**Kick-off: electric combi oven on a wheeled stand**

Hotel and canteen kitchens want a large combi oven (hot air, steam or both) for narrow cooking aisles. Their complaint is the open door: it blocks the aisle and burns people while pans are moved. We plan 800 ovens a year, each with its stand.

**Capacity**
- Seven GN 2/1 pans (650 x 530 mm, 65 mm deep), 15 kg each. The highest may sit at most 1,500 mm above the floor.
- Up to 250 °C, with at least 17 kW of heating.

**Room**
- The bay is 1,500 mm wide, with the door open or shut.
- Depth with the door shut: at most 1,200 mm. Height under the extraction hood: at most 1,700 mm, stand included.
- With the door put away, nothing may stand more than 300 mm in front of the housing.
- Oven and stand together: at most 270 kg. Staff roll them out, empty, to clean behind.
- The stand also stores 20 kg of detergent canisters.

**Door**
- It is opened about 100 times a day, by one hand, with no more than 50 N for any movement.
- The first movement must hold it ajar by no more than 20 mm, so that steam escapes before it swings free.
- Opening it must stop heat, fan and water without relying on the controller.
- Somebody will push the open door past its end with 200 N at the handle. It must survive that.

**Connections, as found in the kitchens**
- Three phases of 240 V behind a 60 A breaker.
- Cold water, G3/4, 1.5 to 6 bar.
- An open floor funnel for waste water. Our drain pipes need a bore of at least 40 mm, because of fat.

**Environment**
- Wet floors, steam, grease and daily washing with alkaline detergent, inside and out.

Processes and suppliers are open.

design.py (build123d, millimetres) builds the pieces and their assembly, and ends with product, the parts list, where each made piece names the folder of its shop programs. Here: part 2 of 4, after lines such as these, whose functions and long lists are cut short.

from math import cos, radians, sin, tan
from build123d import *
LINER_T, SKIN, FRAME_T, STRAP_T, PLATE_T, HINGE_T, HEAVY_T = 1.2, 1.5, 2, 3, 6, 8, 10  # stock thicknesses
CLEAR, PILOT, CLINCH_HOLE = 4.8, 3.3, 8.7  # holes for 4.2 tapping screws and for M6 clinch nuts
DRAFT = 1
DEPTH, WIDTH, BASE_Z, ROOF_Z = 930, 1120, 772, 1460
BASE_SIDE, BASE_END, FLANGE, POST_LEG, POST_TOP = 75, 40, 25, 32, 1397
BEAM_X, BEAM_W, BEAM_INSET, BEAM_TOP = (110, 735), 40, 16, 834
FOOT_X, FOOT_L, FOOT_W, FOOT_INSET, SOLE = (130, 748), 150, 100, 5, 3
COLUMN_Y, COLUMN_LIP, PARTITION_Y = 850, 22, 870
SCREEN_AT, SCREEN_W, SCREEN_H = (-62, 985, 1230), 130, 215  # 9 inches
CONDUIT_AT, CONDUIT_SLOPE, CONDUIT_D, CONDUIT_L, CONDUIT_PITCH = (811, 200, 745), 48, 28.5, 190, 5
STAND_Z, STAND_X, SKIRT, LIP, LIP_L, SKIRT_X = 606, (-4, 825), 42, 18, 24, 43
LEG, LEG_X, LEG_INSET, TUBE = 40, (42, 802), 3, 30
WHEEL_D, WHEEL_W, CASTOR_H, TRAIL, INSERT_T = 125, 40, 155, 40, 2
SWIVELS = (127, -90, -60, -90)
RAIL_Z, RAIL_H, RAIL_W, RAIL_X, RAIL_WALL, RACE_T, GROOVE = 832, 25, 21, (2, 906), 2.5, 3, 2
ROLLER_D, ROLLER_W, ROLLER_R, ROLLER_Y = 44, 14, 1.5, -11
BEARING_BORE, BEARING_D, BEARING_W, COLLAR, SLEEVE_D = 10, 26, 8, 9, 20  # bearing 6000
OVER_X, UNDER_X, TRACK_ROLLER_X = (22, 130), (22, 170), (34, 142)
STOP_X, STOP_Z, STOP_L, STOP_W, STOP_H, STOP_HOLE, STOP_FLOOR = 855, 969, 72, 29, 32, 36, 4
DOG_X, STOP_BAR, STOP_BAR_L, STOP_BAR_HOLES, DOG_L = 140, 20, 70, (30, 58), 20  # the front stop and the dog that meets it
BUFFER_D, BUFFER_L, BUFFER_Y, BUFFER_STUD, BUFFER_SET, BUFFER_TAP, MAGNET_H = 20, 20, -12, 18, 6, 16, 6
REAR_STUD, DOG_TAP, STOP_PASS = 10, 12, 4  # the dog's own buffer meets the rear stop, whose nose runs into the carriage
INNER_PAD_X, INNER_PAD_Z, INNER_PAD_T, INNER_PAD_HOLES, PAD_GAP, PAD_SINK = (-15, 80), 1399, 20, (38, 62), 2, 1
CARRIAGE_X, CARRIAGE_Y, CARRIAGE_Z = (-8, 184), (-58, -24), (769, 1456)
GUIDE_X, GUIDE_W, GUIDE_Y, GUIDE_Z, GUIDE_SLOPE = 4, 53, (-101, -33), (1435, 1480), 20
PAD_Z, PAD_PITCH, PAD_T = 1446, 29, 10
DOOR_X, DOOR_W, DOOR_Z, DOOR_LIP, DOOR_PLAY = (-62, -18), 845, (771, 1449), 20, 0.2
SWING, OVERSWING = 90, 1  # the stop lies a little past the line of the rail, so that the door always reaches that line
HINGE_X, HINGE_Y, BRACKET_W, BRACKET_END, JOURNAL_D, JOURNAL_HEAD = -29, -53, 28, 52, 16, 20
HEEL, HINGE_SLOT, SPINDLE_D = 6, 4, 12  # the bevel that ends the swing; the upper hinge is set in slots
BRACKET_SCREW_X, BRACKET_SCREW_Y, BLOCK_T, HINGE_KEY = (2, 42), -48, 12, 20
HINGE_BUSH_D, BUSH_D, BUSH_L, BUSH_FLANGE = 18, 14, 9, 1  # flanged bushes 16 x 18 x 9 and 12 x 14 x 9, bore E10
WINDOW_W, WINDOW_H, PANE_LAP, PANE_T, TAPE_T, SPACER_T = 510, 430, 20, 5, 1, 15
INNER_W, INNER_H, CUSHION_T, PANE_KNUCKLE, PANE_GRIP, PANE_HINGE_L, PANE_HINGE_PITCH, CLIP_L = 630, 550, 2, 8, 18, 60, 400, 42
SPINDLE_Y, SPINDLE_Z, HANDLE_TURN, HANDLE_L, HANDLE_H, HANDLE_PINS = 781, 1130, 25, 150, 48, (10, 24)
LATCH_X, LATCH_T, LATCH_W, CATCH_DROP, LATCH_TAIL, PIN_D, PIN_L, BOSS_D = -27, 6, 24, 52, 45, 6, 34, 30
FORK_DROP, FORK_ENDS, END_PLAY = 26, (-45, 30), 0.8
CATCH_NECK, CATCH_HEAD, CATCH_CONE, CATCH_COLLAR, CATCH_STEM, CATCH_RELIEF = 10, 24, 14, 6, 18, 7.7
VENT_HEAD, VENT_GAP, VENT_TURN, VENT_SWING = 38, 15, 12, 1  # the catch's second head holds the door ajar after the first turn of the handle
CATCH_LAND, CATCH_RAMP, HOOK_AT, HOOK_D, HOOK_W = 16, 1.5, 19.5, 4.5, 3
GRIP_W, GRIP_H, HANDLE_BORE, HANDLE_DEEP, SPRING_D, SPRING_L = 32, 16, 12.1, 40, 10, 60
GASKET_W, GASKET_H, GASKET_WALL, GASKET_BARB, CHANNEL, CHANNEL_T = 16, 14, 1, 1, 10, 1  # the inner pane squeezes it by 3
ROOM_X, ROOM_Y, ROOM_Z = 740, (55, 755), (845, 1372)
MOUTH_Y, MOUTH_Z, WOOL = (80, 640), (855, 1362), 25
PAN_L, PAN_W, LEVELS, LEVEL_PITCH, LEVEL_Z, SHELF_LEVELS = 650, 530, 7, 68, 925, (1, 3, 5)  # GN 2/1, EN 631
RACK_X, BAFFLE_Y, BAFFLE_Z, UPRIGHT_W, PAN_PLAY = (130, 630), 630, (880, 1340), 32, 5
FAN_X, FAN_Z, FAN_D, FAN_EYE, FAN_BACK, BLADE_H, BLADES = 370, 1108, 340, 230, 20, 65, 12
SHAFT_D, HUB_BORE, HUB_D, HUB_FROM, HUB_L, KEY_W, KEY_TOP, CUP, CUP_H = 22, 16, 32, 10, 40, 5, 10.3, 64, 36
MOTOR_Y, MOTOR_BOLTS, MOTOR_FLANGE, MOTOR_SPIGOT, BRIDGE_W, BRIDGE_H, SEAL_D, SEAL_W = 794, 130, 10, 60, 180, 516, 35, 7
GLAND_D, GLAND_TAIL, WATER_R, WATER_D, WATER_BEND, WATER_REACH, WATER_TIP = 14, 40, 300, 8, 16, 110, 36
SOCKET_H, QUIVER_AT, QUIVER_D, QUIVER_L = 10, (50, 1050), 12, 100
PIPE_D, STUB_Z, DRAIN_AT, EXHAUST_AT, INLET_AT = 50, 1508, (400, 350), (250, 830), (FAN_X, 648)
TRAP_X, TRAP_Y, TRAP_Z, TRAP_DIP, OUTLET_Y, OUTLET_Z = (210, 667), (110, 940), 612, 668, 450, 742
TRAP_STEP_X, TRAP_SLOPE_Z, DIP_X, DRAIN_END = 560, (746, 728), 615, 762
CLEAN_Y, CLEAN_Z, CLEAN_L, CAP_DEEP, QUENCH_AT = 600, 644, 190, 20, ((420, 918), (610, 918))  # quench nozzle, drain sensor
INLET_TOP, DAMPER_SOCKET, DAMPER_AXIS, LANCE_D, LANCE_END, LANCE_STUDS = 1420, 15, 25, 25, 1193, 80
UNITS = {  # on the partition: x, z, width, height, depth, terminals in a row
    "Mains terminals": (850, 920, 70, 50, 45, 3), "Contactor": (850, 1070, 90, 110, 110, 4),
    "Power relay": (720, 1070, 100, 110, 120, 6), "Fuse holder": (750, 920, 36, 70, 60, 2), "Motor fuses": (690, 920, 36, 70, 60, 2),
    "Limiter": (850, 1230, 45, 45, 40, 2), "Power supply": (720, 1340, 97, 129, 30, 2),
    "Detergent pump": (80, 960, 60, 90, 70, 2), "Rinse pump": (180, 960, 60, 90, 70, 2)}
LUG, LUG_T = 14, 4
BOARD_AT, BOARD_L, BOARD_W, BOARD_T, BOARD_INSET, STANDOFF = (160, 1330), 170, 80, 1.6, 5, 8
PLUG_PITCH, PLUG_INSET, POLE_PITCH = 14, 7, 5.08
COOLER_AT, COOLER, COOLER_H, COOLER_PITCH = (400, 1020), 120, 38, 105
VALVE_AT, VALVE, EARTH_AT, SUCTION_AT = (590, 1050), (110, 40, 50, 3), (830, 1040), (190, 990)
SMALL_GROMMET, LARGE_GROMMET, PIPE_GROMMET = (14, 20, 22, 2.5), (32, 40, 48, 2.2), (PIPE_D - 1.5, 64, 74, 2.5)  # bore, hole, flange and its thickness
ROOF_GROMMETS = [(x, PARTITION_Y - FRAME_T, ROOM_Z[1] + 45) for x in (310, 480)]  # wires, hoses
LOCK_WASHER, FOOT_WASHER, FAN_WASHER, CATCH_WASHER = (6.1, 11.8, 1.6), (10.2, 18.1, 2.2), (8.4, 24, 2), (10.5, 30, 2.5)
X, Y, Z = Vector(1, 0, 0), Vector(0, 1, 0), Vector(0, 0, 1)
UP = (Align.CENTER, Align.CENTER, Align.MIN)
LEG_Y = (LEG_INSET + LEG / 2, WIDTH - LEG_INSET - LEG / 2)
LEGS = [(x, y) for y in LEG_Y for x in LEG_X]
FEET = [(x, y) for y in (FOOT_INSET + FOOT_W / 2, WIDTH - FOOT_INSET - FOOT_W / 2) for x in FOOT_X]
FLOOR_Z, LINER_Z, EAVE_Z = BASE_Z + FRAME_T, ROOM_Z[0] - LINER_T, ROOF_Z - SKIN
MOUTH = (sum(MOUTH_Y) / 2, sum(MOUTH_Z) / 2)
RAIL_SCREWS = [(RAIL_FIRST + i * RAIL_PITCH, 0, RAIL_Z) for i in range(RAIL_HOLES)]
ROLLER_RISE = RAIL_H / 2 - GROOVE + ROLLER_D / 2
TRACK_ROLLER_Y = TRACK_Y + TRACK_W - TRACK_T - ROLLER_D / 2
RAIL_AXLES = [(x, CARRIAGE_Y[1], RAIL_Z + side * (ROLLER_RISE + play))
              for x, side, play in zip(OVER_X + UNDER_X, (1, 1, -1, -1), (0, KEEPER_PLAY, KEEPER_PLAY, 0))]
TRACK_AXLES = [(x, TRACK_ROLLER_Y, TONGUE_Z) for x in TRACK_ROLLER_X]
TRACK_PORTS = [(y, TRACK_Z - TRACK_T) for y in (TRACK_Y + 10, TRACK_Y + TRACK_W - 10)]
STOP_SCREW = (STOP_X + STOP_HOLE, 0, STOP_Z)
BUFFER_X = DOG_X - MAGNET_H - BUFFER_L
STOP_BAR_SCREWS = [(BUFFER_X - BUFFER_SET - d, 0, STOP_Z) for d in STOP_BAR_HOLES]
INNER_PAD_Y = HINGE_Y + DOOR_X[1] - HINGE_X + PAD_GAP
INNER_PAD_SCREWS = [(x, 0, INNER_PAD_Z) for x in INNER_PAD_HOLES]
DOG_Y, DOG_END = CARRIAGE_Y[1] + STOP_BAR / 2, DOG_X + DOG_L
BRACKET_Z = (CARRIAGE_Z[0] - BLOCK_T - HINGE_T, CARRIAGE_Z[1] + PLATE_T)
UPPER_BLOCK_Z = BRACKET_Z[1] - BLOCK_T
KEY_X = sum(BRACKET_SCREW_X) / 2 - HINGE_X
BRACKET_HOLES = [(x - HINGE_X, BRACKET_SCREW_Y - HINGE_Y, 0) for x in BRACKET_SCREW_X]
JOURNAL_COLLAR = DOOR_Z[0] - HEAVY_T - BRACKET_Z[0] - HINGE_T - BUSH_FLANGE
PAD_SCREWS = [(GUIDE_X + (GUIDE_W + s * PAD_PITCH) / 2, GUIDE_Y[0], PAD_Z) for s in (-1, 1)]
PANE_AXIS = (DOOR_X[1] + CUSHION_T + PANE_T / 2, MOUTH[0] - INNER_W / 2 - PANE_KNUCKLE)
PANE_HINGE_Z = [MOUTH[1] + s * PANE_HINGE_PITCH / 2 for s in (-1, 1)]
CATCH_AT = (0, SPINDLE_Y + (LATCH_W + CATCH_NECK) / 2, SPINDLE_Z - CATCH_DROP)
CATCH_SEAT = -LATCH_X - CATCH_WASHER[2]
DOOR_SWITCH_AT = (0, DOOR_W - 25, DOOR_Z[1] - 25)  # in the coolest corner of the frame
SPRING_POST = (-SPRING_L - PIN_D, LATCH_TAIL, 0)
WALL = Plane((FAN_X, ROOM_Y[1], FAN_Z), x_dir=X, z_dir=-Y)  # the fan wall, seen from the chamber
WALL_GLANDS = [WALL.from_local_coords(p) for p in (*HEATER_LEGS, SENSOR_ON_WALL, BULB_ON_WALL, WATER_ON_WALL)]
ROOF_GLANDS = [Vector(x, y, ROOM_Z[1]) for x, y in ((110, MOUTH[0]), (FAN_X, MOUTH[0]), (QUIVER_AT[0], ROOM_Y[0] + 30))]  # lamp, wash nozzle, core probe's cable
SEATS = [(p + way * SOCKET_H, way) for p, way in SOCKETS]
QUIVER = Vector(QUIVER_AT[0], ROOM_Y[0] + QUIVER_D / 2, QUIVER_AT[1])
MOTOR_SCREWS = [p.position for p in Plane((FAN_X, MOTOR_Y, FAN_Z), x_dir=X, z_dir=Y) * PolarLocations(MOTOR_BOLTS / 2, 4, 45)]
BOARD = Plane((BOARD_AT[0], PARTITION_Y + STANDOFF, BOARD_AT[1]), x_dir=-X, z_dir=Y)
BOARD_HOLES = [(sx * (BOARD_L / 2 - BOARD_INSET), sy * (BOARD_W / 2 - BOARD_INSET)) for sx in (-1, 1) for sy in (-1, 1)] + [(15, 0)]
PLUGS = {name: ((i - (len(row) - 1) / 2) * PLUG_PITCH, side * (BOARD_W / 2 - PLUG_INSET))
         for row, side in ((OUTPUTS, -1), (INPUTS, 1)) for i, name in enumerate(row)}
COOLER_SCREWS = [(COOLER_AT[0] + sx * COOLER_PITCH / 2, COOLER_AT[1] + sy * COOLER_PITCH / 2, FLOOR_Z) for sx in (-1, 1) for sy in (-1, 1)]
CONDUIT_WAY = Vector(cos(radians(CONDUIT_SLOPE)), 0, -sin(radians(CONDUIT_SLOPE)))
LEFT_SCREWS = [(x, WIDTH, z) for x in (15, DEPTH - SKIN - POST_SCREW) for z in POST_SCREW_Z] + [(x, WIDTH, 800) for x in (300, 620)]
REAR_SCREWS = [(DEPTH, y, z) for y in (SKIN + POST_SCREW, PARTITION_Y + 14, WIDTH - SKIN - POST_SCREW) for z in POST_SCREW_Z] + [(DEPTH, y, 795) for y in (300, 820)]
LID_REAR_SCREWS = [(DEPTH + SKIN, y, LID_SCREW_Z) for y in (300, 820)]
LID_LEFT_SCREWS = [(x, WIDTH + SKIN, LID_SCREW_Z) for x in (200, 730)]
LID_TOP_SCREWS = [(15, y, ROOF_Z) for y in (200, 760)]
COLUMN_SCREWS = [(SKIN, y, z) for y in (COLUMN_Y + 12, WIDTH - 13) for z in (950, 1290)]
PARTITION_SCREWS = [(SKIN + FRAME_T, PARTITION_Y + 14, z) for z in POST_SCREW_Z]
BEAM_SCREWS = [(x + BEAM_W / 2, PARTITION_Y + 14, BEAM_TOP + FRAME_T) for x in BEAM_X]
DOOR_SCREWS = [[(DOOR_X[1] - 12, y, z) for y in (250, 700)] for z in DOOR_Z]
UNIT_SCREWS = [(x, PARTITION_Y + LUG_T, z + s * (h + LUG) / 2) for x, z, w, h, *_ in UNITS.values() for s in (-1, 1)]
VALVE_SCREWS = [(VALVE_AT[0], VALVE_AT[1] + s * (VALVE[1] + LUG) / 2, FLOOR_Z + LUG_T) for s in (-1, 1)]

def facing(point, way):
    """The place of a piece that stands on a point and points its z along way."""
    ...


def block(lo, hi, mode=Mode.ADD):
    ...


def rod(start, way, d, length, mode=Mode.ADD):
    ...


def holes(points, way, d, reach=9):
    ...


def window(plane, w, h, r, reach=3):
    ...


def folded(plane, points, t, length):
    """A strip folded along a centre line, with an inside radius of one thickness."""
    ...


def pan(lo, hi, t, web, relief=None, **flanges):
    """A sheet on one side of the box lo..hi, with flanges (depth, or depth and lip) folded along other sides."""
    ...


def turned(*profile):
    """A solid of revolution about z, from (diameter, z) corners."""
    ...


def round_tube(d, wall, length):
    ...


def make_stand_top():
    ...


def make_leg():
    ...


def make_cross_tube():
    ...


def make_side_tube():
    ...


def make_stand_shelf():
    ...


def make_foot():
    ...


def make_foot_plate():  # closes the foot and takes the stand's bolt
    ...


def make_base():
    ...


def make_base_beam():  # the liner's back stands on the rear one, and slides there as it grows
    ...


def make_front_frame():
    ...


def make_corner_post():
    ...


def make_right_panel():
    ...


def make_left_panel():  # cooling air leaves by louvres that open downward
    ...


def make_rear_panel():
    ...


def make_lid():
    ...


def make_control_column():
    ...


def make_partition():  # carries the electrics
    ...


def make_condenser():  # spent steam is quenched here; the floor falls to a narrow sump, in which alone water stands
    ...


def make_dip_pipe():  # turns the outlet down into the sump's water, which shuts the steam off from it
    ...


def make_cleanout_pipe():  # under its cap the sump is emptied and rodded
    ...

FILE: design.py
def make_stop_bar():  # carries the front stop's buffer, whose thread sets the hinge side of the door against the gasket
    with BuildPart() as bar:
        block((-STOP_BAR / 2, -STOP_BAR, 0), (STOP_BAR / 2, 0, STOP_BAR_L))
        rod((0, BUFFER_Y, 0), Z, 6, BUFFER_TAP, Mode.SUBTRACT)
        rod((0, BUFFER_Y, 0), Z, 5, BUFFER_TAP + 4, Mode.SUBTRACT)
        with Locations(*[facing((0, -STOP_BAR, z), -Y) for z in STOP_BAR_HOLES]):
            CounterSinkHole(3.3, 6.7, STOP_BAR, 90)
    return bar.part


def make_stop_plate():  # backs the side panel under the front stop
    with BuildPart() as plate:
        block((FLANGE + 2, SKIN, STOP_Z - 60), (DOG_X, SKIN + STRAP_T, STOP_Z + 60))
        holes(STOP_BAR_SCREWS, Y, CLINCH_HOLE)
    return plate.part


def make_stop_dog():  # of magnetic steel: the stop's magnet keeps the carriage forward while the door swings
    with BuildPart() as dog:
        Box(STOP_BAR, STOP_BAR, DOG_L, align=UP)
        rod((0, 0, DOG_L), -Z, 6, DOG_TAP, Mode.SUBTRACT)
        rod((0, 0, DOG_L), -Z, 5, DOG_TAP + 2, Mode.SUBTRACT)
    return dog.part


def make_door_guide():  # its pad and the inner pad keep the open door in line as it slides back
    (outer, inner), (low, high), half = GUIDE_Y, GUIDE_Z, STRAP_T / 2
    line = [(outer + half, low), (outer + half, high - half - GUIDE_SLOPE), (outer + half + GUIDE_SLOPE, high - half),
            (inner - half, high - half), (inner - half, ROOF_Z + half), (45, ROOF_Z + half)]
    with BuildPart() as guide:
        add(folded(Plane.YZ.offset(GUIDE_X), line, STRAP_T, GUIDE_W))
        fillet(guide.edges().filter_by(Axis.Y).group_by(Axis.Z)[0], 10)
        holes(PAD_SCREWS, Y, 5.5)
    return guide.part


def make_guide_pad():
    with BuildPart() as pad:
        with BuildSketch():
            RectangleRounded(GUIDE_W - 6, 15, 5)
            with GridLocations(PAD_PITCH, 1, 2, 1):
                Circle(5 / 2, mode=Mode.SUBTRACT)
        extrude(amount=PAD_T)
    return pad.part


def make_inner_pad(drilled=True):  # the door's frame runs on it above the glass; its nose meets a door that is pushed back too soon
    front, rear = INNER_PAD_X
    with BuildPart() as pad:
        with BuildSketch():
            Polygon((front, 0), (front, -22), (INNER_PAD_HOLES[0] - 14, INNER_PAD_Y), (rear - 6, INNER_PAD_Y), (rear, INNER_PAD_Y + 6), (rear, 0), align=None)
        extrude(amount=INNER_PAD_T / 2, both=True)
        if drilled:
            with Locations(*[facing((x, INNER_PAD_Y, 0), -Y) for x in INNER_PAD_HOLES]):
                CounterSinkHole(3.3, 6.7 + PAD_SINK, -INNER_PAD_Y, 90)
    return pad.part


def make_carriage():
    depth = CARRIAGE_Y[1] - CARRIAGE_Y[0]
    with BuildPart() as carriage:
        add(pan(*zip(CARRIAGE_X, CARRIAGE_Y, CARRIAGE_Z), FRAME_T, "right", front=depth, rear=depth))
        window(Plane((CARRIAGE_X[0], 0, INNER_PAD_Z), x_dir=Y, z_dir=X), 6 - 2 * INNER_PAD_Y, INNER_PAD_T + 8, 3)  # passes the inner pad
        window(Plane((CARRIAGE_X[1], 0, STOP_Z), x_dir=Y, z_dir=X), 2 * (STOP_H + STOP_PASS), STOP_W + 2 * STOP_PASS, 3)  # passes the rear stop
        block((CARRIAGE_X[0], CARRIAGE_Y[0], UPPER_BLOCK_Z - 2), (BRACKET_END + HINGE_SLOT, 0, ROOF_Z), Mode.SUBTRACT)  # takes the upper block
    return carriage.part


def carriage_inside(tongue=0):
    """The outline of a plate that lies across the carriage, with a tongue toward the housing."""
    (front, rear), (outer, inner) = CARRIAGE_X, CARRIAGE_Y
    with BuildSketch() as outline:
        with Locations((front + FRAME_T, outer + FRAME_T)):
            Rectangle(rear - front - 2 * FRAME_T, inner - outer - FRAME_T, align=Align.MIN)
        fillet(outline.vertices().group_by(Axis.Y)[0], FRAME_T + 0.5)
        if tongue:
            with Locations((sum(TRACK_ROLLER_X) / 2, tongue)):
                RectangleRounded(TRACK_ROLLER_X[1] - TRACK_ROLLER_X[0] + 36, tongue - outer - 5, 8, align=(Align.CENTER, Align.MAX))
    return outline.sketch


def make_carriage_end():
    with BuildPart() as end:
        extrude(carriage_inside(), PLATE_T)
        holes([(x, BRACKET_SCREW_Y, 0) for x in BRACKET_SCREW_X], Z, 6)
    return end.part


def make_tongue():  # reaches under the lid and carries the track's rollers
    with BuildPart() as tongue:
        extrude(carriage_inside(TRACK_ROLLER_Y + 16), PLATE_T)
        holes([(x, y, 0) for x, y, _ in TRACK_AXLES], Z, 8)
        holes([(x, BRACKET_SCREW_Y + 1, 0) for x in BRACKET_SCREW_X], Z, 9)  # room for the tips of the hinge's screws
    return tongue.part


def make_roller_plate():
    with BuildPart() as plate:
        block((CARRIAGE_X[0] + FRAME_T, CARRIAGE_Y[1] - HINGE_T, CARRIAGE_Z[0] + PLATE_T),
              (CARRIAGE_X[1] - FRAME_T, CARRIAGE_Y[1], RAIL_Z + 2 * ROLLER_RISE))
        block((DOG_X - 10, CARRIAGE_Y[1] - HINGE_T, RAIL_Z), (CARRIAGE_X[1] - FRAME_T, CARRIAGE_Y[1], STOP_Z + STOP_W))
        window(Plane((CARRIAGE_X[1], CARRIAGE_Y[1], STOP_Z), x_dir=X, z_dir=Y), 2 * (CARRIAGE_X[1] - DOG_END), STOP_W + 2 * STOP_PASS, 4, HINGE_T)
        holes(RAIL_AXLES, Y, 8)
    return plate.part


def make_roller():
    lip, seat = (ROLLER_W - BEARING_W) / 2, BEARING_D + 0.03  # room for retaining compound
    with BuildPart() as roller:
        Cylinder(ROLLER_D / 2, ROLLER_W, align=UP)
        fillet(roller.edges().filter_by(GeomType.CIRCLE), ROLLER_R)
        add(turned((0, 0), (BEARING_D - 4, 0), (BEARING_D - 4, lip), (seat, lip), (seat, ROLLER_W - 0.5),
                   (BEARING_D + 1, ROLLER_W), (0, ROLLER_W)), mode=Mode.SUBTRACT)
    return roller.part


def make_roller_sleeve():  # a little shorter than the bearing, so that the screw clamps the inner ring
    seat, end = BEARING_BORE - 0.02, COLLAR + BEARING_W - 0.3
    return turned((8.2, 0), (SLEEVE_D, 0), (SLEEVE_D, COLLAR - 1), (14, COLLAR - 1), (14, COLLAR), (seat, COLLAR), (seat, end - 0.3), (seat - 0.6, end), (8.2, end))


def hinge_block():
    """The heel of the hinge plate meets its bevel."""
    with BuildPart() as spacer:
        block((CARRIAGE_X[0] - HINGE_X, -BRACKET_W / 2, 0), (BRACKET_END - HINGE_X, BRACKET_W / 2, BLOCK_T))
        chamfer(spacer.edges().filter_by(Axis.Z).group_by(Axis.X)[0].sort_by(Axis.Y)[0], HEEL)
        fillet(spacer.edges().filter_by(Axis.Z).group_by(Axis.X)[-1], 5)
    return spacer.part


def make_upper_block():
    with BuildPart() as spacer:
        add(hinge_block())
        holes(BRACKET_HOLES, Z, HINGE_SLOT + 7, BLOCK_T)
    return spacer.part


def make_lower_block():  # with the upper block it ends the door's swing; the key takes that push
    with BuildPart() as spacer:
        add(hinge_block())
        holes(BRACKET_HOLES, Z, 6.6, BLOCK_T)
        with Locations((KEY_X, 0, 0)):
            Box(HINGE_KEY + 0.4, BRACKET_W, STRAP_T + 0.2, align=UP, mode=Mode.SUBTRACT)
    return spacer.part

def make_hinge_key():
    with BuildPart() as key:
        Box(HINGE_KEY, BRACKET_W, STRAP_T, align=UP)
    return key.part


def make_hinge_bracket():
    with BuildPart() as bracket:
        block((0, -BRACKET_W / 2, 0), (BRACKET_END - HINGE_X, BRACKET_W / 2, HINGE_T))
        fillet(bracket.edges().filter_by(Axis.Z).group_by(Axis.X)[-1], 5)
        Cylinder(BRACKET_W / 2, HINGE_T, align=UP)
        holes([(0, 0, 0)], Z, HINGE_BUSH_D)
        with BuildSketch():
            with Locations(*BRACKET_HOLES):
                SlotCenterToCenter(HINGE_SLOT, 6.6)
        extrude(amount=HINGE_T, mode=Mode.SUBTRACT)
    return bracket.part


# ---- Door

def make_hinge_plate():
    face, half, front, back = CARRIAGE_X[0] - HINGE_X, BRACKET_W / 2, DOOR_X[0] - HINGE_X + 4, DOOR_X[1] - HINGE_X - 1
    heel = [(face + HEEL - 2, -half - 3), (face + HEEL + 0.5, -half - 0.5), (face - 1.5, HEEL - half + 1.5), (face - 1.5, 3)]  # as it lies at the stop
    with BuildPart() as plate:
        with BuildSketch() as outline:
            Polygon(*[Vector(p).rotate(Axis.Z, -SWING - OVERSWING) for p in heel], (half, -9), (half, half), (back, -HINGE_Y), (back, 180),
                    (front, 180), (front, -HINGE_Y), (-half - 2, 10), align=None)
            fillet(outline.vertices(), 1)
            Circle(JOURNAL_D / 2, mode=Mode.SUBTRACT)
        extrude(amount=HEAVY_T)
    return plate.part


def make_lower_journal():  # welded into the hinge plate; the door's weight rests on its collar
    run, top = JOURNAL_D - 0.04, JOURNAL_COLLAR + HEAVY_T
    return turned((0, -BUSH_L), (run - 1, -BUSH_L), (run, 0.5 - BUSH_L), (run, 0), (JOURNAL_HEAD, 0), (JOURNAL_HEAD, JOURNAL_COLLAR),
                  (run, JOURNAL_COLLAR), (run, top - 1.5), (run - 3, top), (0, top))


def make_upper_journal():  # put up through the hinge plate and welded round its head
    run, top = JOURNAL_D - 0.04, BRACKET_Z[1] + HINGE_T - DOOR_Z[1]
    return turned((0, -13), (JOURNAL_HEAD - 2, -13), (JOURNAL_HEAD, -12), (JOURNAL_HEAD, 0), (run, 0), (run, top - 0.5), (run - 1, top), (0, top))


def make_door_shell():
    depth = DOOR_X[1] - DOOR_X[0]
    with BuildPart() as shell:
        add(pan(*zip(DOOR_X, (0, DOOR_W), DOOR_Z), SKIN, "front", bottom=depth, top=depth, right=depth, left=depth))
        window(Plane((DOOR_X[0], *MOUTH), x_dir=Y, z_dir=X), WINDOW_W, WINDOW_H, 25)
        holes([(DOOR_X[0], SPINDLE_Y, SPINDLE_Z)], X, BUSH_D + 0.5)
        holes(sum(DOOR_SCREWS, []), Z, CLEAR)
        with BuildSketch(*[Plane((DOOR_X[0] + 14, DOOR_W / 2, z)) for z in DOOR_Z]) as vents:  # air rises between the panes
            with GridLocations(1, 90, 1, 6):
                SlotOverall(70, 8, rotation=90)
        extrude(vents.sketch, SKIN, both=True, mode=Mode.SUBTRACT)
    return shell.part


def make_door_liner():  # carries the middle pane and the hinged inner one, on which the gasket seals
    inset = SKIN + DOOR_PLAY
    with BuildPart() as liner:
        add(pan((DOOR_X[1] - DOOR_LIP, inset, DOOR_Z[0] + inset), (DOOR_X[1], DOOR_W - inset, DOOR_Z[1] - inset), SKIN, "rear",
                bottom=DOOR_LIP, top=DOOR_LIP, right=DOOR_LIP, left=DOOR_LIP))
        window(Plane((DOOR_X[1], *MOUTH), x_dir=Y, z_dir=X), WINDOW_W, WINDOW_H, 25)
        window(Plane((DOOR_X[1], CATCH_AT[1] + 7, CATCH_AT[2]), x_dir=Y, z_dir=X), VENT_HEAD + 22, VENT_HEAD + 8, 15)
        holes(sum(DOOR_SCREWS, []), Z, PILOT)
    return liner.part


def make_spindle_boss():
    length = LATCH_X - BUSH_FLANGE - END_PLAY - DOOR_X[0] - SKIN
    return turned((BUSH_D, 0), (BOSS_D - 1, 0), (BOSS_D, 0.5), (BOSS_D, length - 0.5), (BOSS_D - 1, length), (BUSH_D, length))


def make_spindle():
    with BuildPart() as spindle:
        Cylinder(SPINDLE_D / 2, LATCH_X + LATCH_T - 1 - DOOR_X[0] + BUSH_FLANGE + HANDLE_DEEP, align=UP)
        holes([(0, 0, HANDLE_DEEP - z) for z in HANDLE_PINS], X, 4)
    return spindle.part


def make_latch():  # y points up; its lower end lies behind the head of the catch
    with BuildPart() as latch:
        with BuildSketch():
            with Locations((0, (LATCH_TAIL - CATCH_DROP) / 2)):
                RectangleRounded(LATCH_W, LATCH_TAIL + CATCH_DROP + 20, 4)
            Circle(SPINDLE_D / 2 + 0.1, mode=Mode.SUBTRACT)
            with Locations((0, LATCH_TAIL)):
                Circle(PIN_D / 2 + 0.1, mode=Mode.SUBTRACT)
        extrude(amount=LATCH_T)
    return latch.part


def make_latch_plate():  # carries the boss, the fork and the spring's pin, and takes the catch's tip when the door is slammed
    with BuildPart() as plate:
        block((-SPRING_L - 20, -CATCH_DROP - 20, 0), (DOOR_W - SPINDLE_Y - 5, LATCH_TAIL + 14, STRAP_T))
        holes([(0, 0, 0)], Z, BOSS_D + 0.2)
        holes([SPRING_POST], Z, PIN_D + 0.2)
    return plate.part


def make_latch_fork():  # the latch swings in its notch, whose sides end the handle's turn
    height, turn = LATCH_X + LATCH_T - DOOR_X[0] - SKIN - STRAP_T, radians(HANDLE_TURN)
    with BuildPart() as fork:
        block((FORK_ENDS[0], 0, 0), (FORK_ENDS[1], height, PLATE_T))
        block((-LATCH_W / 2 / cos(turn) - FORK_DROP * tan(turn), height - LATCH_T - 3, 0), (LATCH_W / 2, height, PLATE_T), Mode.SUBTRACT)
    return fork.part


def make_latch_pin():  # the spring's hook lies in its groove
    near, far = HOOK_AT - HOOK_W / 2, HOOK_AT + HOOK_W / 2
    return turned((0, 0), (PIN_D, 0), (PIN_D, near), (HOOK_D, near), (HOOK_D, far), (PIN_D, far), (PIN_D, PIN_L), (0, PIN_L))


def make_latch_spring():  # the room that its coils take, between its two hooks
    return round_tube(SPRING_D, 1.2, SPRING_L)


def make_catch():  # M10; its cones push the latch aside, the ramp under its first head draws the door in, and the washer under its collar is a shim
    first, second = CATCH_SEAT, CATCH_SEAT + VENT_GAP
    return turned((0, -CATCH_STEM), (CATCH_RELIEF, -CATCH_STEM), (10, 1.2 - CATCH_STEM), (10, -3), (CATCH_RELIEF, -3), (CATCH_RELIEF, 0),
                  (CATCH_HEAD, 0), (CATCH_HEAD, CATCH_COLLAR), (CATCH_NECK, CATCH_COLLAR), (CATCH_NECK, first), (CATCH_LAND, first),
                  (CATCH_HEAD, first + CATCH_RAMP), (CATCH_HEAD, first + CATCH_RAMP + 1), (CATCH_NECK, second - LATCH_T - 1), (CATCH_NECK, second),
                  (VENT_HEAD, second), (VENT_HEAD, second + 1), (6, second + CATCH_CONE), (0, second + CATCH_CONE))


def make_handle(drilled=True):
    wall = 3
    with BuildPart() as handle:
        with BuildSketch(Plane.XY.offset(HANDLE_H - GRIP_H)) as outline:
            with Locations((0, (GRIP_W - HANDLE_L) / 2)):
                SlotOverall(HANDLE_L, GRIP_W, rotation=90)
        extrude(amount=GRIP_H, taper=DRAFT)
        fillet(handle.faces().sort_by(Axis.Z)[-1].edges(), 4)
        with BuildSketch(Plane.XY.offset(HANDLE_H - GRIP_H)):
            add(outline.sketch_local)
            offset(amount=-wall)
        extrude(amount=GRIP_H - wall, taper=DRAFT, mode=Mode.SUBTRACT)
        Cone(9.3, 9.8, HANDLE_H - wall, align=UP)
        Cone(5.9, 5.5, HANDLE_H - wall - 1, align=UP, mode=Mode.SUBTRACT)
        if drilled:
            Cylinder(HANDLE_BORE / 2, HANDLE_DEEP + 1, align=UP, mode=Mode.SUBTRACT)
            holes([(0, 0, z) for z in HANDLE_PINS], X, 4, GRIP_W)
    return handle.part


def make_control_board():
    with BuildPart() as board:
        Box(BOARD_L, BOARD_W, BOARD_T, align=UP)
        holes([(*p, 0) for p in BOARD_HOLES], Z, 3.2)
    return board.part


# ---- Bought parts, to their outside sizes

def make_screw(d, length, head_d, head_h, dome=0):
    with BuildPart() as screw:
        Cylinder(head_d / 2, head_h, align=UP)
        fillet(screw.edges().sort_by(Axis.Z)[-1], dome or d / 10)
        rod((0, 0, 0), -Z, d, length)
        with BuildSketch(Plane.XY.offset(head_h)):
            RegularPolygon(d * 0.35, 6)
        extrude(amount=-head_h / 2, mode=Mode.SUBTRACT)
    return screw.part


def make_sunk_screw(length):
    """M6, to ISO 10642."""
    with BuildPart() as screw:
        add(turned((0, 0), (13.4, 0), (6, -3.7), (6, -length), (0, -length)))
        with BuildSketch():
            RegularPolygon(2.3, 6)
        extrude(amount=-2.5, mode=Mode.SUBTRACT)
    return screw.part


def make_bush(bore, d):
    return turned((bore + 0.05, BUSH_FLANGE - BUSH_L), (d, BUSH_FLANGE - BUSH_L), (d, 0), (d + 6, 0), (d + 6, BUSH_FLANGE), (bore + 0.05, BUSH_FLANGE))


def make_buffer():  # rubber between two steel plates, drawn as one
    return turned((0, -BUFFER_STUD), (6, -BUFFER_STUD), (6, 0), (BUFFER_D, 0), (BUFFER_D, BUFFER_L), (6, BUFFER_L), (6, BUFFER_L - 6), (0, BUFFER_L - 6))


def make_rear_buffer():  # rubber on one steel plate, drawn as one
    return turned((0, -REAR_STUD), (6, -REAR_STUD), (6, 0), (BUFFER_D, 0), (BUFFER_D, BUFFER_L), (0, BUFFER_L))


def make_pane_hinge():  # its z is the pin, -x points to the door's liner
    back = CUSHION_T + PANE_T / 2
    with BuildPart() as leaf:
        block((-back, -25, -PANE_HINGE_L / 2), (SKIN - back, 0, PANE_HINGE_L / 2))
        Cylinder(back, PANE_HINGE_L)
        Box(12, 12, PANE_HINGE_L / 2 + 0.2, mode=Mode.SUBTRACT)
        Cylinder(2, PANE_HINGE_L)
    return leaf.part


def make_pane_clamp():  # the hinge's moving leaf
    half = PANE_T / 2 + SKIN
    with BuildPart() as leaf:
        block((-half, 0, -PANE_HINGE_L / 4), (half, PANE_KNUCKLE + PANE_GRIP, PANE_HINGE_L / 4))
        Cylinder(half, PANE_HINGE_L / 2)
        block((-PANE_T / 2, PANE_KNUCKLE, -PANE_HINGE_L), (PANE_T / 2, INNER_W, PANE_HINGE_L), Mode.SUBTRACT)
        Cylinder(2.03, PANE_HINGE_L, mode=Mode.SUBTRACT)
    return leaf.part


def make_pane_clip():  # a leaf on edge beside the pane, whose edge lies at y = 0; its nose springs over the pane's corner
    top, t = CUSHION_T + PANE_T, 0.8
    with BuildPart() as clip:
        block((0, t, -CLIP_L), (t, 16, 12 - CLIP_L))
        block((t / 2, t, -CLIP_L), (top - 2, 2 * t, 5))
        add(folded(Plane.XY.offset(-5), [(2, 1.5 * t), (top - 1, 1.5 * t), (top + 2, -1.8), (top + 5.5, 1.7)], t, 10))
    return clip.part


def make_hexagon(d, flats, height, shank=0):
    """A nut, or with a shank a bolt."""
    with BuildPart() as hexagon:
        with BuildSketch():
            RegularPolygon(flats / 2, 6, major_radius=False)
        extrude(amount=height)
        if shank:
            rod((0, 0, 0), -Z, d, shank)
        else:
            Cylinder(d / 2, height, align=UP, mode=Mode.SUBTRACT)
    return hexagon.part


def make_washer(bore, d, t):
    return round_tube(d, (d - bore) / 2, t)


def make_leg_insert():
    with BuildPart() as insert:
        with BuildSketch():
            RectangleRounded(LEG, LEG, 2 * SKIN)
        extrude(amount=-INSERT_T)
        with BuildSketch():
            RectangleRounded(LEG - 2 * SKIN, LEG - 2 * SKIN, SKIN)
        extrude(amount=28)
        holes([(0, 0, 0)], Z, 16, 28)
    return insert.part


def make_castor_head():
    return turned((0, 25), (16, 25), (16, 0), (42, 0), (50, -3), (52, -7), (12, -7), (12, -17.4), (18, -17.4), (18, -19.4), (0, -19.4))


def make_castor_fork():  # with its brake pedal, released
    axle, gap = WHEEL_D / 2 - CASTOR_H, WHEEL_W + 4
    with BuildPart() as fork:
        add(turned((12.2, -7.2), (53, -7.2), (56, -11), (56, -17), (12.2, -17)))
        with BuildSketch(Plane.XZ):
            with Locations((22, -20)):
                Rectangle(82, 12)
            with Locations((TRAIL, axle)):
                Circle(11)
            make_hull()
        extrude(amount=gap / 2 + 2.5, both=True)
        block((-30, -gap / 2, axle - 12), (80, gap / 2, -17), Mode.SUBTRACT)
        holes([(0, 0, -12)], Z, 12.2)
        add(folded(Plane.XZ.offset(-gap / 2 + 3), [(58, -15.5), (80, -12), (98, -20), (114, -17)], 3, gap - 6))
        with BuildSketch(Plane((106, 0, -17.5), x_dir=Y, z_dir=Z)):
            RectangleRounded(gap + 4, 18, 6)
        extrude(amount=3)
        rod((TRAIL, -gap / 2 - 9, axle), Y, 8, gap + 18)
        for s in (-1, 1):
            add(facing((TRAIL, s * (gap / 2 + 2.5), axle), Y * s) * make_hexagon(8, 13, 5))
    return fork.part


def make_castor_wheel():
    with BuildPart() as wheel:
        Cylinder(WHEEL_D / 2, WHEEL_W)
        fillet(wheel.edges().filter_by(GeomType.CIRCLE), 9)
        for s in (-1, 1):
            rod((0, 0, s * (WHEEL_W / 2 - 4)), Z * s, WHEEL_D - 30, 4, Mode.SUBTRACT)
        Cylinder(14, WHEEL_W + 3.6)
        holes([(0, 0, 0)], Z, 8.2, WHEEL_W)
    return wheel.part


def make_conduit():
    ribs = [(CONDUIT_D - dip, (i + step) * CONDUIT_PITCH) for i in range(CONDUIT_L // CONDUIT_PITCH)
            for dip, step in ((0, 0), (0, 0.5), (3.5, 0.6), (3.5, 0.9))]
    return turned((23, 0), *ribs, (CONDUIT_D, CONDUIT_L), (23, CONDUIT_L))


def make_conduit_elbow():
    drop = BASE_Z - CONDUIT_AT[2]
    with BuildPart() as elbow:
        Sphere(18)
        Cylinder(17.5, drop, align=UP)
        rod((0, 0, drop - 4), Z, 42, 4)
        rod((0, 0, drop), Z, 32, 14)
        rod((0, 0, 0), CONDUIT_WAY, 35, 42)
        rod(CONDUIT_WAY * 20, CONDUIT_WAY, CONDUIT_D, 22, Mode.SUBTRACT)
        rod((0, 0, 0), CONDUIT_WAY, 22, 20, Mode.SUBTRACT)
        Sphere(11.5, mode=Mode.SUBTRACT)
        Cylinder(11, drop + 14, align=UP, mode=Mode.SUBTRACT)
    return elbow.part


def make_gland(d=0, length=0, bore=0):
    """A part that passes a wall by an M14 x 1.5 stem, with its seal under the flange."""
    with BuildPart() as gland:
        Cylinder(11, 5, align=UP)
        rod((0, 0, 0), -Z, GLAND_D, 14)
        rod((0, 0, 0), -Z, 9, GLAND_TAIL)
        if d:
            Cylinder(d / 2, length, align=UP)
        if bore:
            Cylinder(bore / 2, 4 * GLAND_TAIL, mode=Mode.SUBTRACT)
    return gland.part


def make_probe(d, length, bore=0):
    """The same stem, screwed into a socket from the dry side."""
    with BuildPart() as probe:
        add(make_hexagon(GLAND_D, 19, 7, SOCKET_H))
        rod((0, 0, 0), Z, 9, GLAND_TAIL)
        rod((0, 0, 0), -Z, d, length)
        if bore:
            Cylinder(bore / 2, 4 * GLAND_TAIL, mode=Mode.SUBTRACT)
    return probe.part


def make_water_union():
    with BuildPart() as union:
        add(make_gland(16, 18, WATER_D - 2))
        Cylinder(WATER_D / 2, 18, align=UP, mode=Mode.SUBTRACT)
    return union.part


def make_heater(radius, angle):  # its three turns are drawn as rings
    with BuildPart() as heater:
        with Locations((0, 0, 30), (0, 0, 55), (0, 0, 80)):
            Torus(radius, 4.25)
        with PolarLocations(radius, 2, -angle, 4 * angle):
            add(make_gland(10, 86))
    return heater.part


def make_motor():
    with BuildPart() as motor:
        add(turned((SHAFT_D + 0.2, -2.5), (MOTOR_SPIGOT, -2.5), (MOTOR_SPIGOT, 0), (160, 0), (160, MOTOR_FLANGE), (106, MOTOR_FLANGE),
                   (106, 165), (96, 170), (0, 170), (0, 120.2), (SHAFT_D + 0.2, 120.2)))
        with PolarLocations(MOTOR_BOLTS / 2, 4, 45):
            Cylinder(3.3, 2 * MOTOR_FLANGE, mode=Mode.SUBTRACT)
        block((-35, 45, 80), (35, 85, 170))
    return motor.part


def make_motor_shaft():
    end = HUB_FROM + HUB_L - 1
    with BuildPart() as shaft:
        add(turned((0, ROOM_Y[1] - MOTOR_Y - 120), (SHAFT_D, ROOM_Y[1] - MOTOR_Y - 120), (SHAFT_D, HUB_FROM), (HUB_BORE - 0.03, HUB_FROM),
                   (HUB_BORE - 0.03, end), (8, end), (8, end - 20), (0, end - 20)))
        block((HUB_BORE / 2 - 2, 0.03 - KEY_W / 2, HUB_FROM + 4), (KEY_TOP - 0.4, KEY_W / 2 - 0.03, end - 4))
    return shaft.part


def make_damper():
    with BuildPart() as damper:
        add(turned((PIPE_D + 0.2, -DAMPER_SOCKET), (PIPE_D + 4, -DAMPER_SOCKET), (PIPE_D + 4, DAMPER_AXIS + 9), (PIPE_D, DAMPER_AXIS + 9),
                   (PIPE_D, STUB_Z - INLET_TOP), (PIPE_D - 3, STUB_Z - INLET_TOP), (PIPE_D - 3, 0), (PIPE_D + 0.2, 0)))
        block((-22, PIPE_D / 2 + 0.5, -5), (22, PIPE_D / 2 + 50, DAMPER_AXIS + 9))
        holes([(0, 0, DAMPER_AXIS)], Y, 5.1, PIPE_D / 2 + 10)
    return damper.part


def make_damper_blade():
    with BuildPart() as blade:
        Cylinder(PIPE_D / 2 - 1.7, 1)
        rod((0, -PIPE_D / 2 - 2, 0), Y, 5, PIPE_D + 11)
    return blade.part


def terminal_places(w, h, depth, poles):
    return [[Vector((i - (poles - 1) / 2) * w / poles, s * (h / 2 - 8), depth) for i in range(poles)] for s in (-1, 1)]


def make_unit(w, h, depth, poles):
    """A case with two screw lugs and two rows of shrouded terminals."""
    with BuildPart() as unit:
        Box(w, h, depth, align=UP)
        Box(20, h + 2 * LUG, LUG_T, align=UP)
        holes([(0, s * (h + LUG) / 2, 0) for s in (-1, 1)], Z, CLEAR)
        holes(sum(terminal_places(w, h, depth, poles), []), Z, 7, 2)
    return unit.part


def make_valve():  # one inlet G3/4, three outlets
    with BuildPart() as valve:
        add(make_unit(*VALVE))
        rod((0, 0, 0), -Z, 26.4, 18)
        rod((0, 0, -18), Z, 12, 46, Mode.SUBTRACT)
        for x, _, _ in terminal_places(*VALVE)[0]:
            rod((x, 0, 25), Z, 10, 45)
            rod((x, 0, 25), Z, 6, 45, Mode.SUBTRACT)
        holes([(0, 0, 25)], X, 8, VALVE[0] / 3 + 5)
    return valve.part


def make_grommet(bore, hole, flange, lip, t):
    return turned((bore, -lip), (flange, -lip), (flange, 0), (hole, 0), (hole, t), (flange, t), (flange, t + lip), (bore, t + lip))


def make_cooling_fan():
    with BuildPart() as fan:
        Box(COOLER, COOLER, LUG_T, align=UP)
        Cylinder(COOLER / 2, COOLER_H, align=UP)
        Cylinder(COOLER / 2 - 2, COOLER_H, align=UP, mode=Mode.SUBTRACT)
        Box(COOLER - 2, 6, LUG_T, align=UP)
        Cylinder(22, COOLER_H - 4, align=UP)
        with Locations((0, 0, COOLER_H / 2)):
            with PolarLocations(37, 7):
                Box(36, 28, 1.5, rotation=(40, 0, 0))
        with GridLocations(COOLER_PITCH, COOLER_PITCH, 2, 2):
            Cylinder(CLEAR / 2, COOLER_H, mode=Mode.SUBTRACT)
    return fan.part


def make_screen():
    with BuildPart() as screen:
        with BuildSketch():
            RectangleRounded(SCREEN_W + 40, SCREEN_H + 90, 20)
        extrude(amount=-4)
        with BuildSketch():
            RectangleRounded(SCREEN_W, SCREEN_H, 4)
        extrude(amount=35)
    return screen.part


def make_pane(thickness, open_middle=False, w=WINDOW_W + 2 * PANE_LAP, h=WINDOW_H + 2 * PANE_LAP):
    with BuildPart() as pane:
        with BuildSketch():
            RectangleRounded(w, h, 10)
            if open_middle:
                RectangleRounded(w - PANE_LAP, h - PANE_LAP, 5, mode=Mode.SUBTRACT)
        extrude(amount=thickness)
    return pane.part

def make_wire_shelf():  # GN 2/1
    with BuildPart() as shelf:
        with BuildLine():
            FilletPolyline(*[(sx * (PAN_L / 2 - 4), sy * (PAN_W / 2 - 4), 4) for sx, sy in ((-1, -1), (1, -1), (1, 1), (-1, 1))], radius=16, close=True)
        with BuildSketch(Plane((0, 4 - PAN_W / 2, 4), z_dir=X)):
            Circle(4)
        sweep()
        with Locations((0, 0, 2.5)):
            with GridLocations(36, 1, 17, 1):
                Cylinder(2, PAN_W - 8, rotation=(90, 0, 0))
    return shelf.part


def make_wool(side):  # the slab on one side of the liner
    rear, right, left, top = ROOM_X + LINER_T, ROOM_Y[0] - LINER_T, ROOM_Y[1] + LINER_T, ROOM_Z[1] + LINER_T
    corners = {"right": ((SKIN, right - WOOL, LINER_Z), (rear, right, top)),
               "left": ((SKIN, left, LINER_Z), (rear, left + WOOL, top + WOOL)),
               "top": ((FLANGE + 1, right - WOOL, top), (rear, left, top + WOOL)),
               "rear": ((rear, right - WOOL, LINER_Z), (rear + WOOL, left + WOOL, top + WOOL)),
               "bridge": ((FAN_X - BRIDGE_W / 2 + 7, left, FAN_Z - BRIDGE_H / 2), (FAN_X + BRIDGE_W / 2 - 7, left + WOOL, FAN_Z + BRIDGE_H / 2)),
               "bottom": ((BEAM_X[0] + BEAM_W + 2, right, FLOOR_Z), (BEAM_X[1] - 2, left, FLOOR_Z + 2 * WOOL))}
    with BuildPart() as wool:
        block(*corners[side])
        if side == "left":
            for x, half in ((FAN_X, BRIDGE_W / 2 + 3), *[(x, TUBE / 2 + 3) for x in RACK_X]):
                block((x - half, left, LINER_Z), (x + half, MOTOR_Y, top), Mode.SUBTRACT)
        block((FAN_X - MOTOR_SPIGOT / 2, left, LINER_Z), (FAN_X + MOTOR_SPIGOT / 2, MOTOR_Y, FAN_Z + MOTOR_SPIGOT / 2), Mode.SUBTRACT)  # passes the seal
        holes(WALL_GLANDS, Y, 34, WOOL + 2)
        holes(ROOF_GLANDS, Z, 34, WOOL + 2)
        holes([(*INLET_AT, top)], Z, PIPE_D + 4, WOOL + 2)
        holes([(*DRAIN_AT, FLOOR_Z)], Z, PIPE_GROMMET[2] + 2, 2 * WOOL)
    return wool.part


# ---- Wiring and hoses. An end is a point and the way the lead leaves it.

def on_partition(name):
    return Plane((UNITS[name][0], PARTITION_Y, UNITS[name][1]), x_dir=-X, z_dir=Y)


def pole(name, row, i):
    return on_partition(name).from_local_coords(terminal_places(*UNITS[name][2:])[row][i] - Z * 2), Y


def plug(name, i):
    x, y = PLUGS[name]
    return BOARD.from_local_coords((x + (i - 0.5) * POLE_PITCH, y, BOARD_T + 10.2)), Y


def tail(point, way, shift=0):
    return Vector(point) + way * GLAND_TAIL + Z.cross(way) * shift + X * shift * way.Z, way


def lead(d, colour, start, end, *via):
    stations = [start, *via, (end[0], -end[1])]
    return {"d": d, "finish": f"{colour} rubber", "through": [["frame", Vector(p), Vector(way)] for p, way in stations]}


def wiring():
    entry, split, stud = Vector(CONDUIT_AT), (Vector(CONDUIT_AT[0], 960, 815), Y), (Vector(*EARTH_AT, FLOOR_Z + 9), Z)
    motor, screen, valve = Vector(FAN_X, MOTOR_Y + 170, FAN_Z - 65), Vector(SCREEN_AT) + X * 35, Vector(*VALVE_AT, FLOOR_Z)
    over_roof, hose_roof = [[(Vector(p) + Y * step, -Y) for step in (30, -90)] for p in ROOF_GROMMETS]
    to_screen = [((x, *SCREEN_AT[1:]), -X) for x in (40, -4)]
    coils = dict(zip(("Quench valve", "Wash valve", "Steam valve"), zip(*terminal_places(*VALVE))))
    quench, wash, steam = [(valve + Vector(ends[0].X, 0, 70), Z) for ends in coils.values()]
    cables = [lead(16, "black", (entry + CONDUIT_WAY * (CONDUIT_L + 18), -CONDUIT_WAY), (split[0], -Y), (entry + CONDUIT_WAY * 12, -CONDUIT_WAY),
                   (entry + Z * 42, Z), (entry + Vector(0, 90, 70), Y)),  # four single cores of 10 mm2 for 90 C, drawn as one bundle
              lead(6, "green", split, stud), lead(3, "green", stud, (motor + Z * 10, Y)), lead(3, "green", stud, (pole("Power supply", 0, 0)[0] + Z * 8, Y)),
              lead(2, "white", (pole("Limiter", 0, 0)[0] - X * 11, Y), tail(*SEATS[0]), ((610, PARTITION_Y + 130, FAN_Z), -X), ((SEATS[0][0].X, PARTITION_Y, SEATS[0][0].Z), -Y)),
              lead(2, "red", pole("Limiter", 1, 1), pole("Contactor", 1, 3)), lead(2, "red", plug("Contactor", 0), pole("Limiter", 1, 0)),
              lead(2, "blue", plug("Contactor", 1), pole("Power relay", 1, 5)),  # the thermal switch on the relay's heat sink
              lead(2, "blue", pole("Power relay", 0, 5), pole("Contactor", 0, 3)),
              lead(10, "white", steam, tail(WALL_GLANDS[8], Y), ((625, 1020, 980), Z), ((625, PARTITION_Y, FAN_Z), -Y)),
              lead(10, "white", quench, tail(*SEATS[1]), ((490, 980, 890), -X)),
              lead(10, "white", wash, tail(ROOF_GLANDS[1], Z), ((520, 1000, 1350), Z), *hose_roof, (ROOF_GLANDS[1] + Vector(10, 50, 62), -Y)),
              lead(3, "black", (ROOF_GLANDS[2] - Z * 12, -Z), (QUIVER + Z * (QUIVER_L + 70), Z), *[(QUIVER + Vector(x, 10, z), way) for x, z, way in ((35, -90, -Z), (-20, -90, Z), (-20, 190, Z))])]
    for i, colour in enumerate(("brown", "black", "grey")):  # three phases, to the heaters in delta
        cables += [lead(6, colour, split, pole("Mains terminals", 0, i)), lead(6, colour, pole("Mains terminals", 1, i), pole("Contactor", 0, i)),
                   lead(6, colour, pole("Contactor", 1, i), pole("Power relay", 1, i))]
        cables += [lead(4, colour, pole("Power relay", 0, i), tail(leg, Y), ((leg.X, PARTITION_Y + 80, leg.Z), -Y))
                   for leg in (WALL_GLANDS[2 * i], WALL_GLANDS[(2 * i + 3) % 6])]
    for i, colour in enumerate(("red", "blue")):  # pairs; the fan is fed behind the contactor, so that door switch and limiter cut it too
        s = 4 * i - 2
        cables += [lead(3, colour, pole("Mains terminals", 1, i), pole("Fuse holder", 0, i)), lead(3, colour, pole("Fuse holder", 1, i), pole("Power supply", 0, i)),
                   lead(3, colour, pole("Contactor", 1, i), pole("Motor fuses", 0, i)), lead(3, colour, pole("Motor fuses", 1, i), (motor + X * (20 + 2 * s), Y)),
                   lead(2, colour, pole("Power supply", 1, i), pole("Power relay", i, 4))]  # to the relay's own fan
        ends = {"24 V in": [pole("Power supply", 1, i)], "Power relay": [pole("Power relay", i, 3)],
                "Detergent pump": [pole("Detergent pump", 0, i)], "Rinse pump": [pole("Rinse pump", 0, i)],
                **{name: [(valve + tags[i] - Z * 2, Z), ((500, 1080, 1000), X)] for name, tags in coils.items()},
                "Damper": [(Vector(INLET_AT[0] + s, INLET_AT[1] + PIPE_D / 2 + 50, INLET_TOP + 15), Y), *over_roof],
                **{name: [tail(gland, Z, s), *over_roof, (gland + Vector(s, 45, 60), -Y)] for name, gland in (("Lamp", ROOF_GLANDS[0]), ("Core probe", ROOF_GLANDS[2]))},
                "Cooling fan": [(Vector(COOLER_AT[0] + s - COOLER / 2, COOLER_AT[1], FLOOR_Z + 3), -X)],
                "Screen power": [(screen + Y * (s - 8), X), *to_screen], "Screen data": [(screen + Y * (s + 8), X), *to_screen],
                "Motor speed": [(motor + X * (2 * s - 20), Y)], "Motor direction": [(motor + X * 2 * s - Z * 10, Y)],
                "Door switch": [tail(DOOR_SWITCH_AT, X, s), over_roof[0], (Vector(ROOF_GROMMETS[0]) - Y * 40, -Y), ((250, 785, 1425), -X)],
                "Sensor": [tail(WALL_GLANDS[6], Y, s), ((630, PARTITION_Y, FAN_Z + 90), -Y)], "Drain sensor": [tail(*SEATS[2], s), ((480, 1000, 1000), X)]}
        cables += [lead(2, colour, plug(name, i), *route) for name, route in ends.items()]
    for name, aside in (("Detergent pump", -3.5), ("Rinse pump", 3.5)):  # from the canisters on the shelf into the wash water
        port = Vector(*SUCTION_AT, BASE_Z) + X * aside
        cables += [lead(6, "white", (port - Z * 40, Z), pole(name, 1, 0), (port + Z * 20, Z)),
                   lead(6, "white", pole(name, 1, 1), tail(ROOF_GLANDS[1], Z), ((300, 1020, 1200), X), *hose_roof, (ROOF_GLANDS[1] + Vector(aside, 50, 62), -Y))]
    return cables


if __name__ == "__main__":
    tapping_screw, long_tapping_screw = make_screw(4.2, 9.5, 8, 3.1, 1.5), make_screw(4.2, 16, 8, 3.1, 1.5)
    hinge, spindle_at = Pos(HINGE_X, HINGE_Y), lambda x: Plane((x, SPINDLE_Y, SPINDLE_Z), x_dir=Y, z_dir=X).location
    wall, tube_z, levels = WALL.location, STAND_Z - SKIN - TUBE / 2, [LEVEL_Z + i * LEVEL_PITCH for i in range(LEVELS)]
    castors = [Pos(x, y, CASTOR_H) * Rot(0, 0, a) for (x, y), a in zip(LEGS, SWIVELS)]
    wheels = [place * Pos(TRAIL, 0, WHEEL_D / 2 - CASTOR_H) * Rot(90, 0, 0) for place in castors]
    axles = [facing(p, Y) for p in RAIL_AXLES] + [facing(p, -Z) for p in TRACK_AXLES]
    glass_at = lambda x: Plane((x, *MOUTH), x_dir=Y, z_dir=X).location
    heads = [Plane(Vector(0, MOUTH[0], z) + out * CHANNEL / 2, x_dir=out, z_dir=X.cross(out)).location for z, out in zip(MOUTH_Z, (-Z, Z))]
    jambs = [Plane(Vector(0, y, MOUTH[1]) + out * CHANNEL / 2, x_dir=out, z_dir=X.cross(out)).location for y, out in zip(MOUTH_Y, (-Y, Y))]
    buffer, pane_hinges = facing((BUFFER_X, BUFFER_Y, STOP_Z), X), [Pos(*PANE_AXIS, z) for z in PANE_HINGE_Z]
    gland_nuts = [facing(p + Y * LINER_T, Y) for p in WALL_GLANDS[:7] + WALL_GLANDS[8:]] + [Pos(p + Z * LINER_T) for p in ROOF_GLANDS] + [facing(Vector(DOOR_SWITCH_AT) + X * SKIN, X)]
    clinch_nuts = [facing(Vector(p) + way * t, way) for row, way, t in ((RAIL_SCREWS, Y, SKIN + FRAME_T), (MOTOR_SCREWS, -Y, STRAP_T),
                   ([STOP_SCREW, *INNER_PAD_SCREWS], Y, SKIN), (STOP_BAR_SCREWS, Y, SKIN + STRAP_T)) for p in row]
    screwing = {"Column screw": [(p, X) for p in COLUMN_SCREWS], "Partition screw": [(p, X) for p in PARTITION_SCREWS] + [(p, Z) for p in BEAM_SCREWS],
                "Unit screw": [(p, Y) for p in UNIT_SCREWS], "Floor screw": [(p, Z) for p in VALVE_SCREWS + [Vector(p) + Z * LUG_T for p in COOLER_SCREWS]],
                "Rear screw": [(p, X) for p in REAR_SCREWS], "Side screw": [(p, Y) for p in LEFT_SCREWS],
                "Lid screw": [(p, X) for p in LID_REAR_SCREWS] + [(p, Y) for p in LID_LEFT_SCREWS] + [(p, Z) for p in LID_TOP_SCREWS],
                "Door screw": [(p, way) for row, way in zip(DOOR_SCREWS, (-Z, Z)) for p in row]}
    sheet_screws = [(group, p, way) for group, screws in screwing.items() for p, way in screws]
    track_screws = [((x, *port), way) for x, way in ((0, -X), (DEPTH, X)) for port in TRACK_PORTS]

    def copies(piece, places):
        return [place * piece for place in places]

    assembly = Compound(children=[
        Pos() * make_stand_top(),  # Stand top-1
        *copies(make_leg(), [Pos(x, y, CASTOR_H + INSERT_T) for x, y in LEGS]),  # Leg
        *copies(make_cross_tube(), [facing((x, LEG_Y[0] + LEG / 2, tube_z), Y) for x in LEG_X]),  # Cross tube
        *copies(make_side_tube(), [facing((LEG_X[0] + LEG / 2, y, tube_z), X) for y in LEG_Y]),  # Side tube
        Pos() * make_stand_shelf(),  # Stand shelf-1
        *copies(make_leg_insert(), [Pos(x, y, CASTOR_H + INSERT_T) for x, y in LEGS]),  # Leg insert
        *copies(make_castor_head(), castors),  # Castor head
        *copies(make_castor_fork(), castors),  # Castor fork
        *copies(make_castor_wheel(), wheels),  # Castor wheel
        *copies(make_foot(), [Pos(x, y, STAND_Z + SOLE) for x, y in FEET]),  # Foot
        *copies(make_foot_plate(), [Pos(x, y, STAND_Z) for x, y in FEET]),  # Foot plate
        *copies(make_washer(*FOOT_WASHER), [facing((x, y, STAND_Z - SKIN), -Z) for x, y in FEET]),  # Foot washer
        *copies(make_hexagon(10, 16, 6.4, 16), [facing((x, y, STAND_Z - SKIN - FOOT_WASHER[2]), -Z) for x, y in FEET]),  # Foot bolt
        Pos() * make_base(),  # Base-1
        *copies(make_base_beam(), [Pos(x, 0, FLOOR_Z) for x in BEAM_X]),  # Base beam
        Pos() * make_front_frame(),  # Front frame-1
        *copies(make_corner_post(), [Pos(DEPTH - SKIN, y, BASE_Z + BASE_SIDE) * Rot(0, 0, a) for y, a in ((SKIN, 0), (WIDTH - SKIN, 90))]),  # Corner post
        Pos() * make_right_panel(),  # Right panel-1
        Pos() * make_left_panel(),  # Left panel-1
        Pos() * make_rear_panel(),  # Rear panel-1
        Pos() * make_lid(),  # Lid-1
        Pos() * make_control_column(),  # Control column-1
        Plane(SCREEN_AT, x_dir=Y, z_dir=X).location * make_screen(),  # Touchscreen-1
        Pos() * make_partition(),  # Partition-1
        Pos() * make_condenser(),  # Condenser-1
        Plane((DIP_X, OUTLET_Y, OUTLET_Z), x_dir=X, z_dir=-Z).location * make_dip_pipe(),  # Dip pipe-1
        facing((TRAP_X[1] - SKIN, CLEAN_Y, CLEAN_Z), X) * make_cleanout_pipe(),  # Cleanout pipe-1
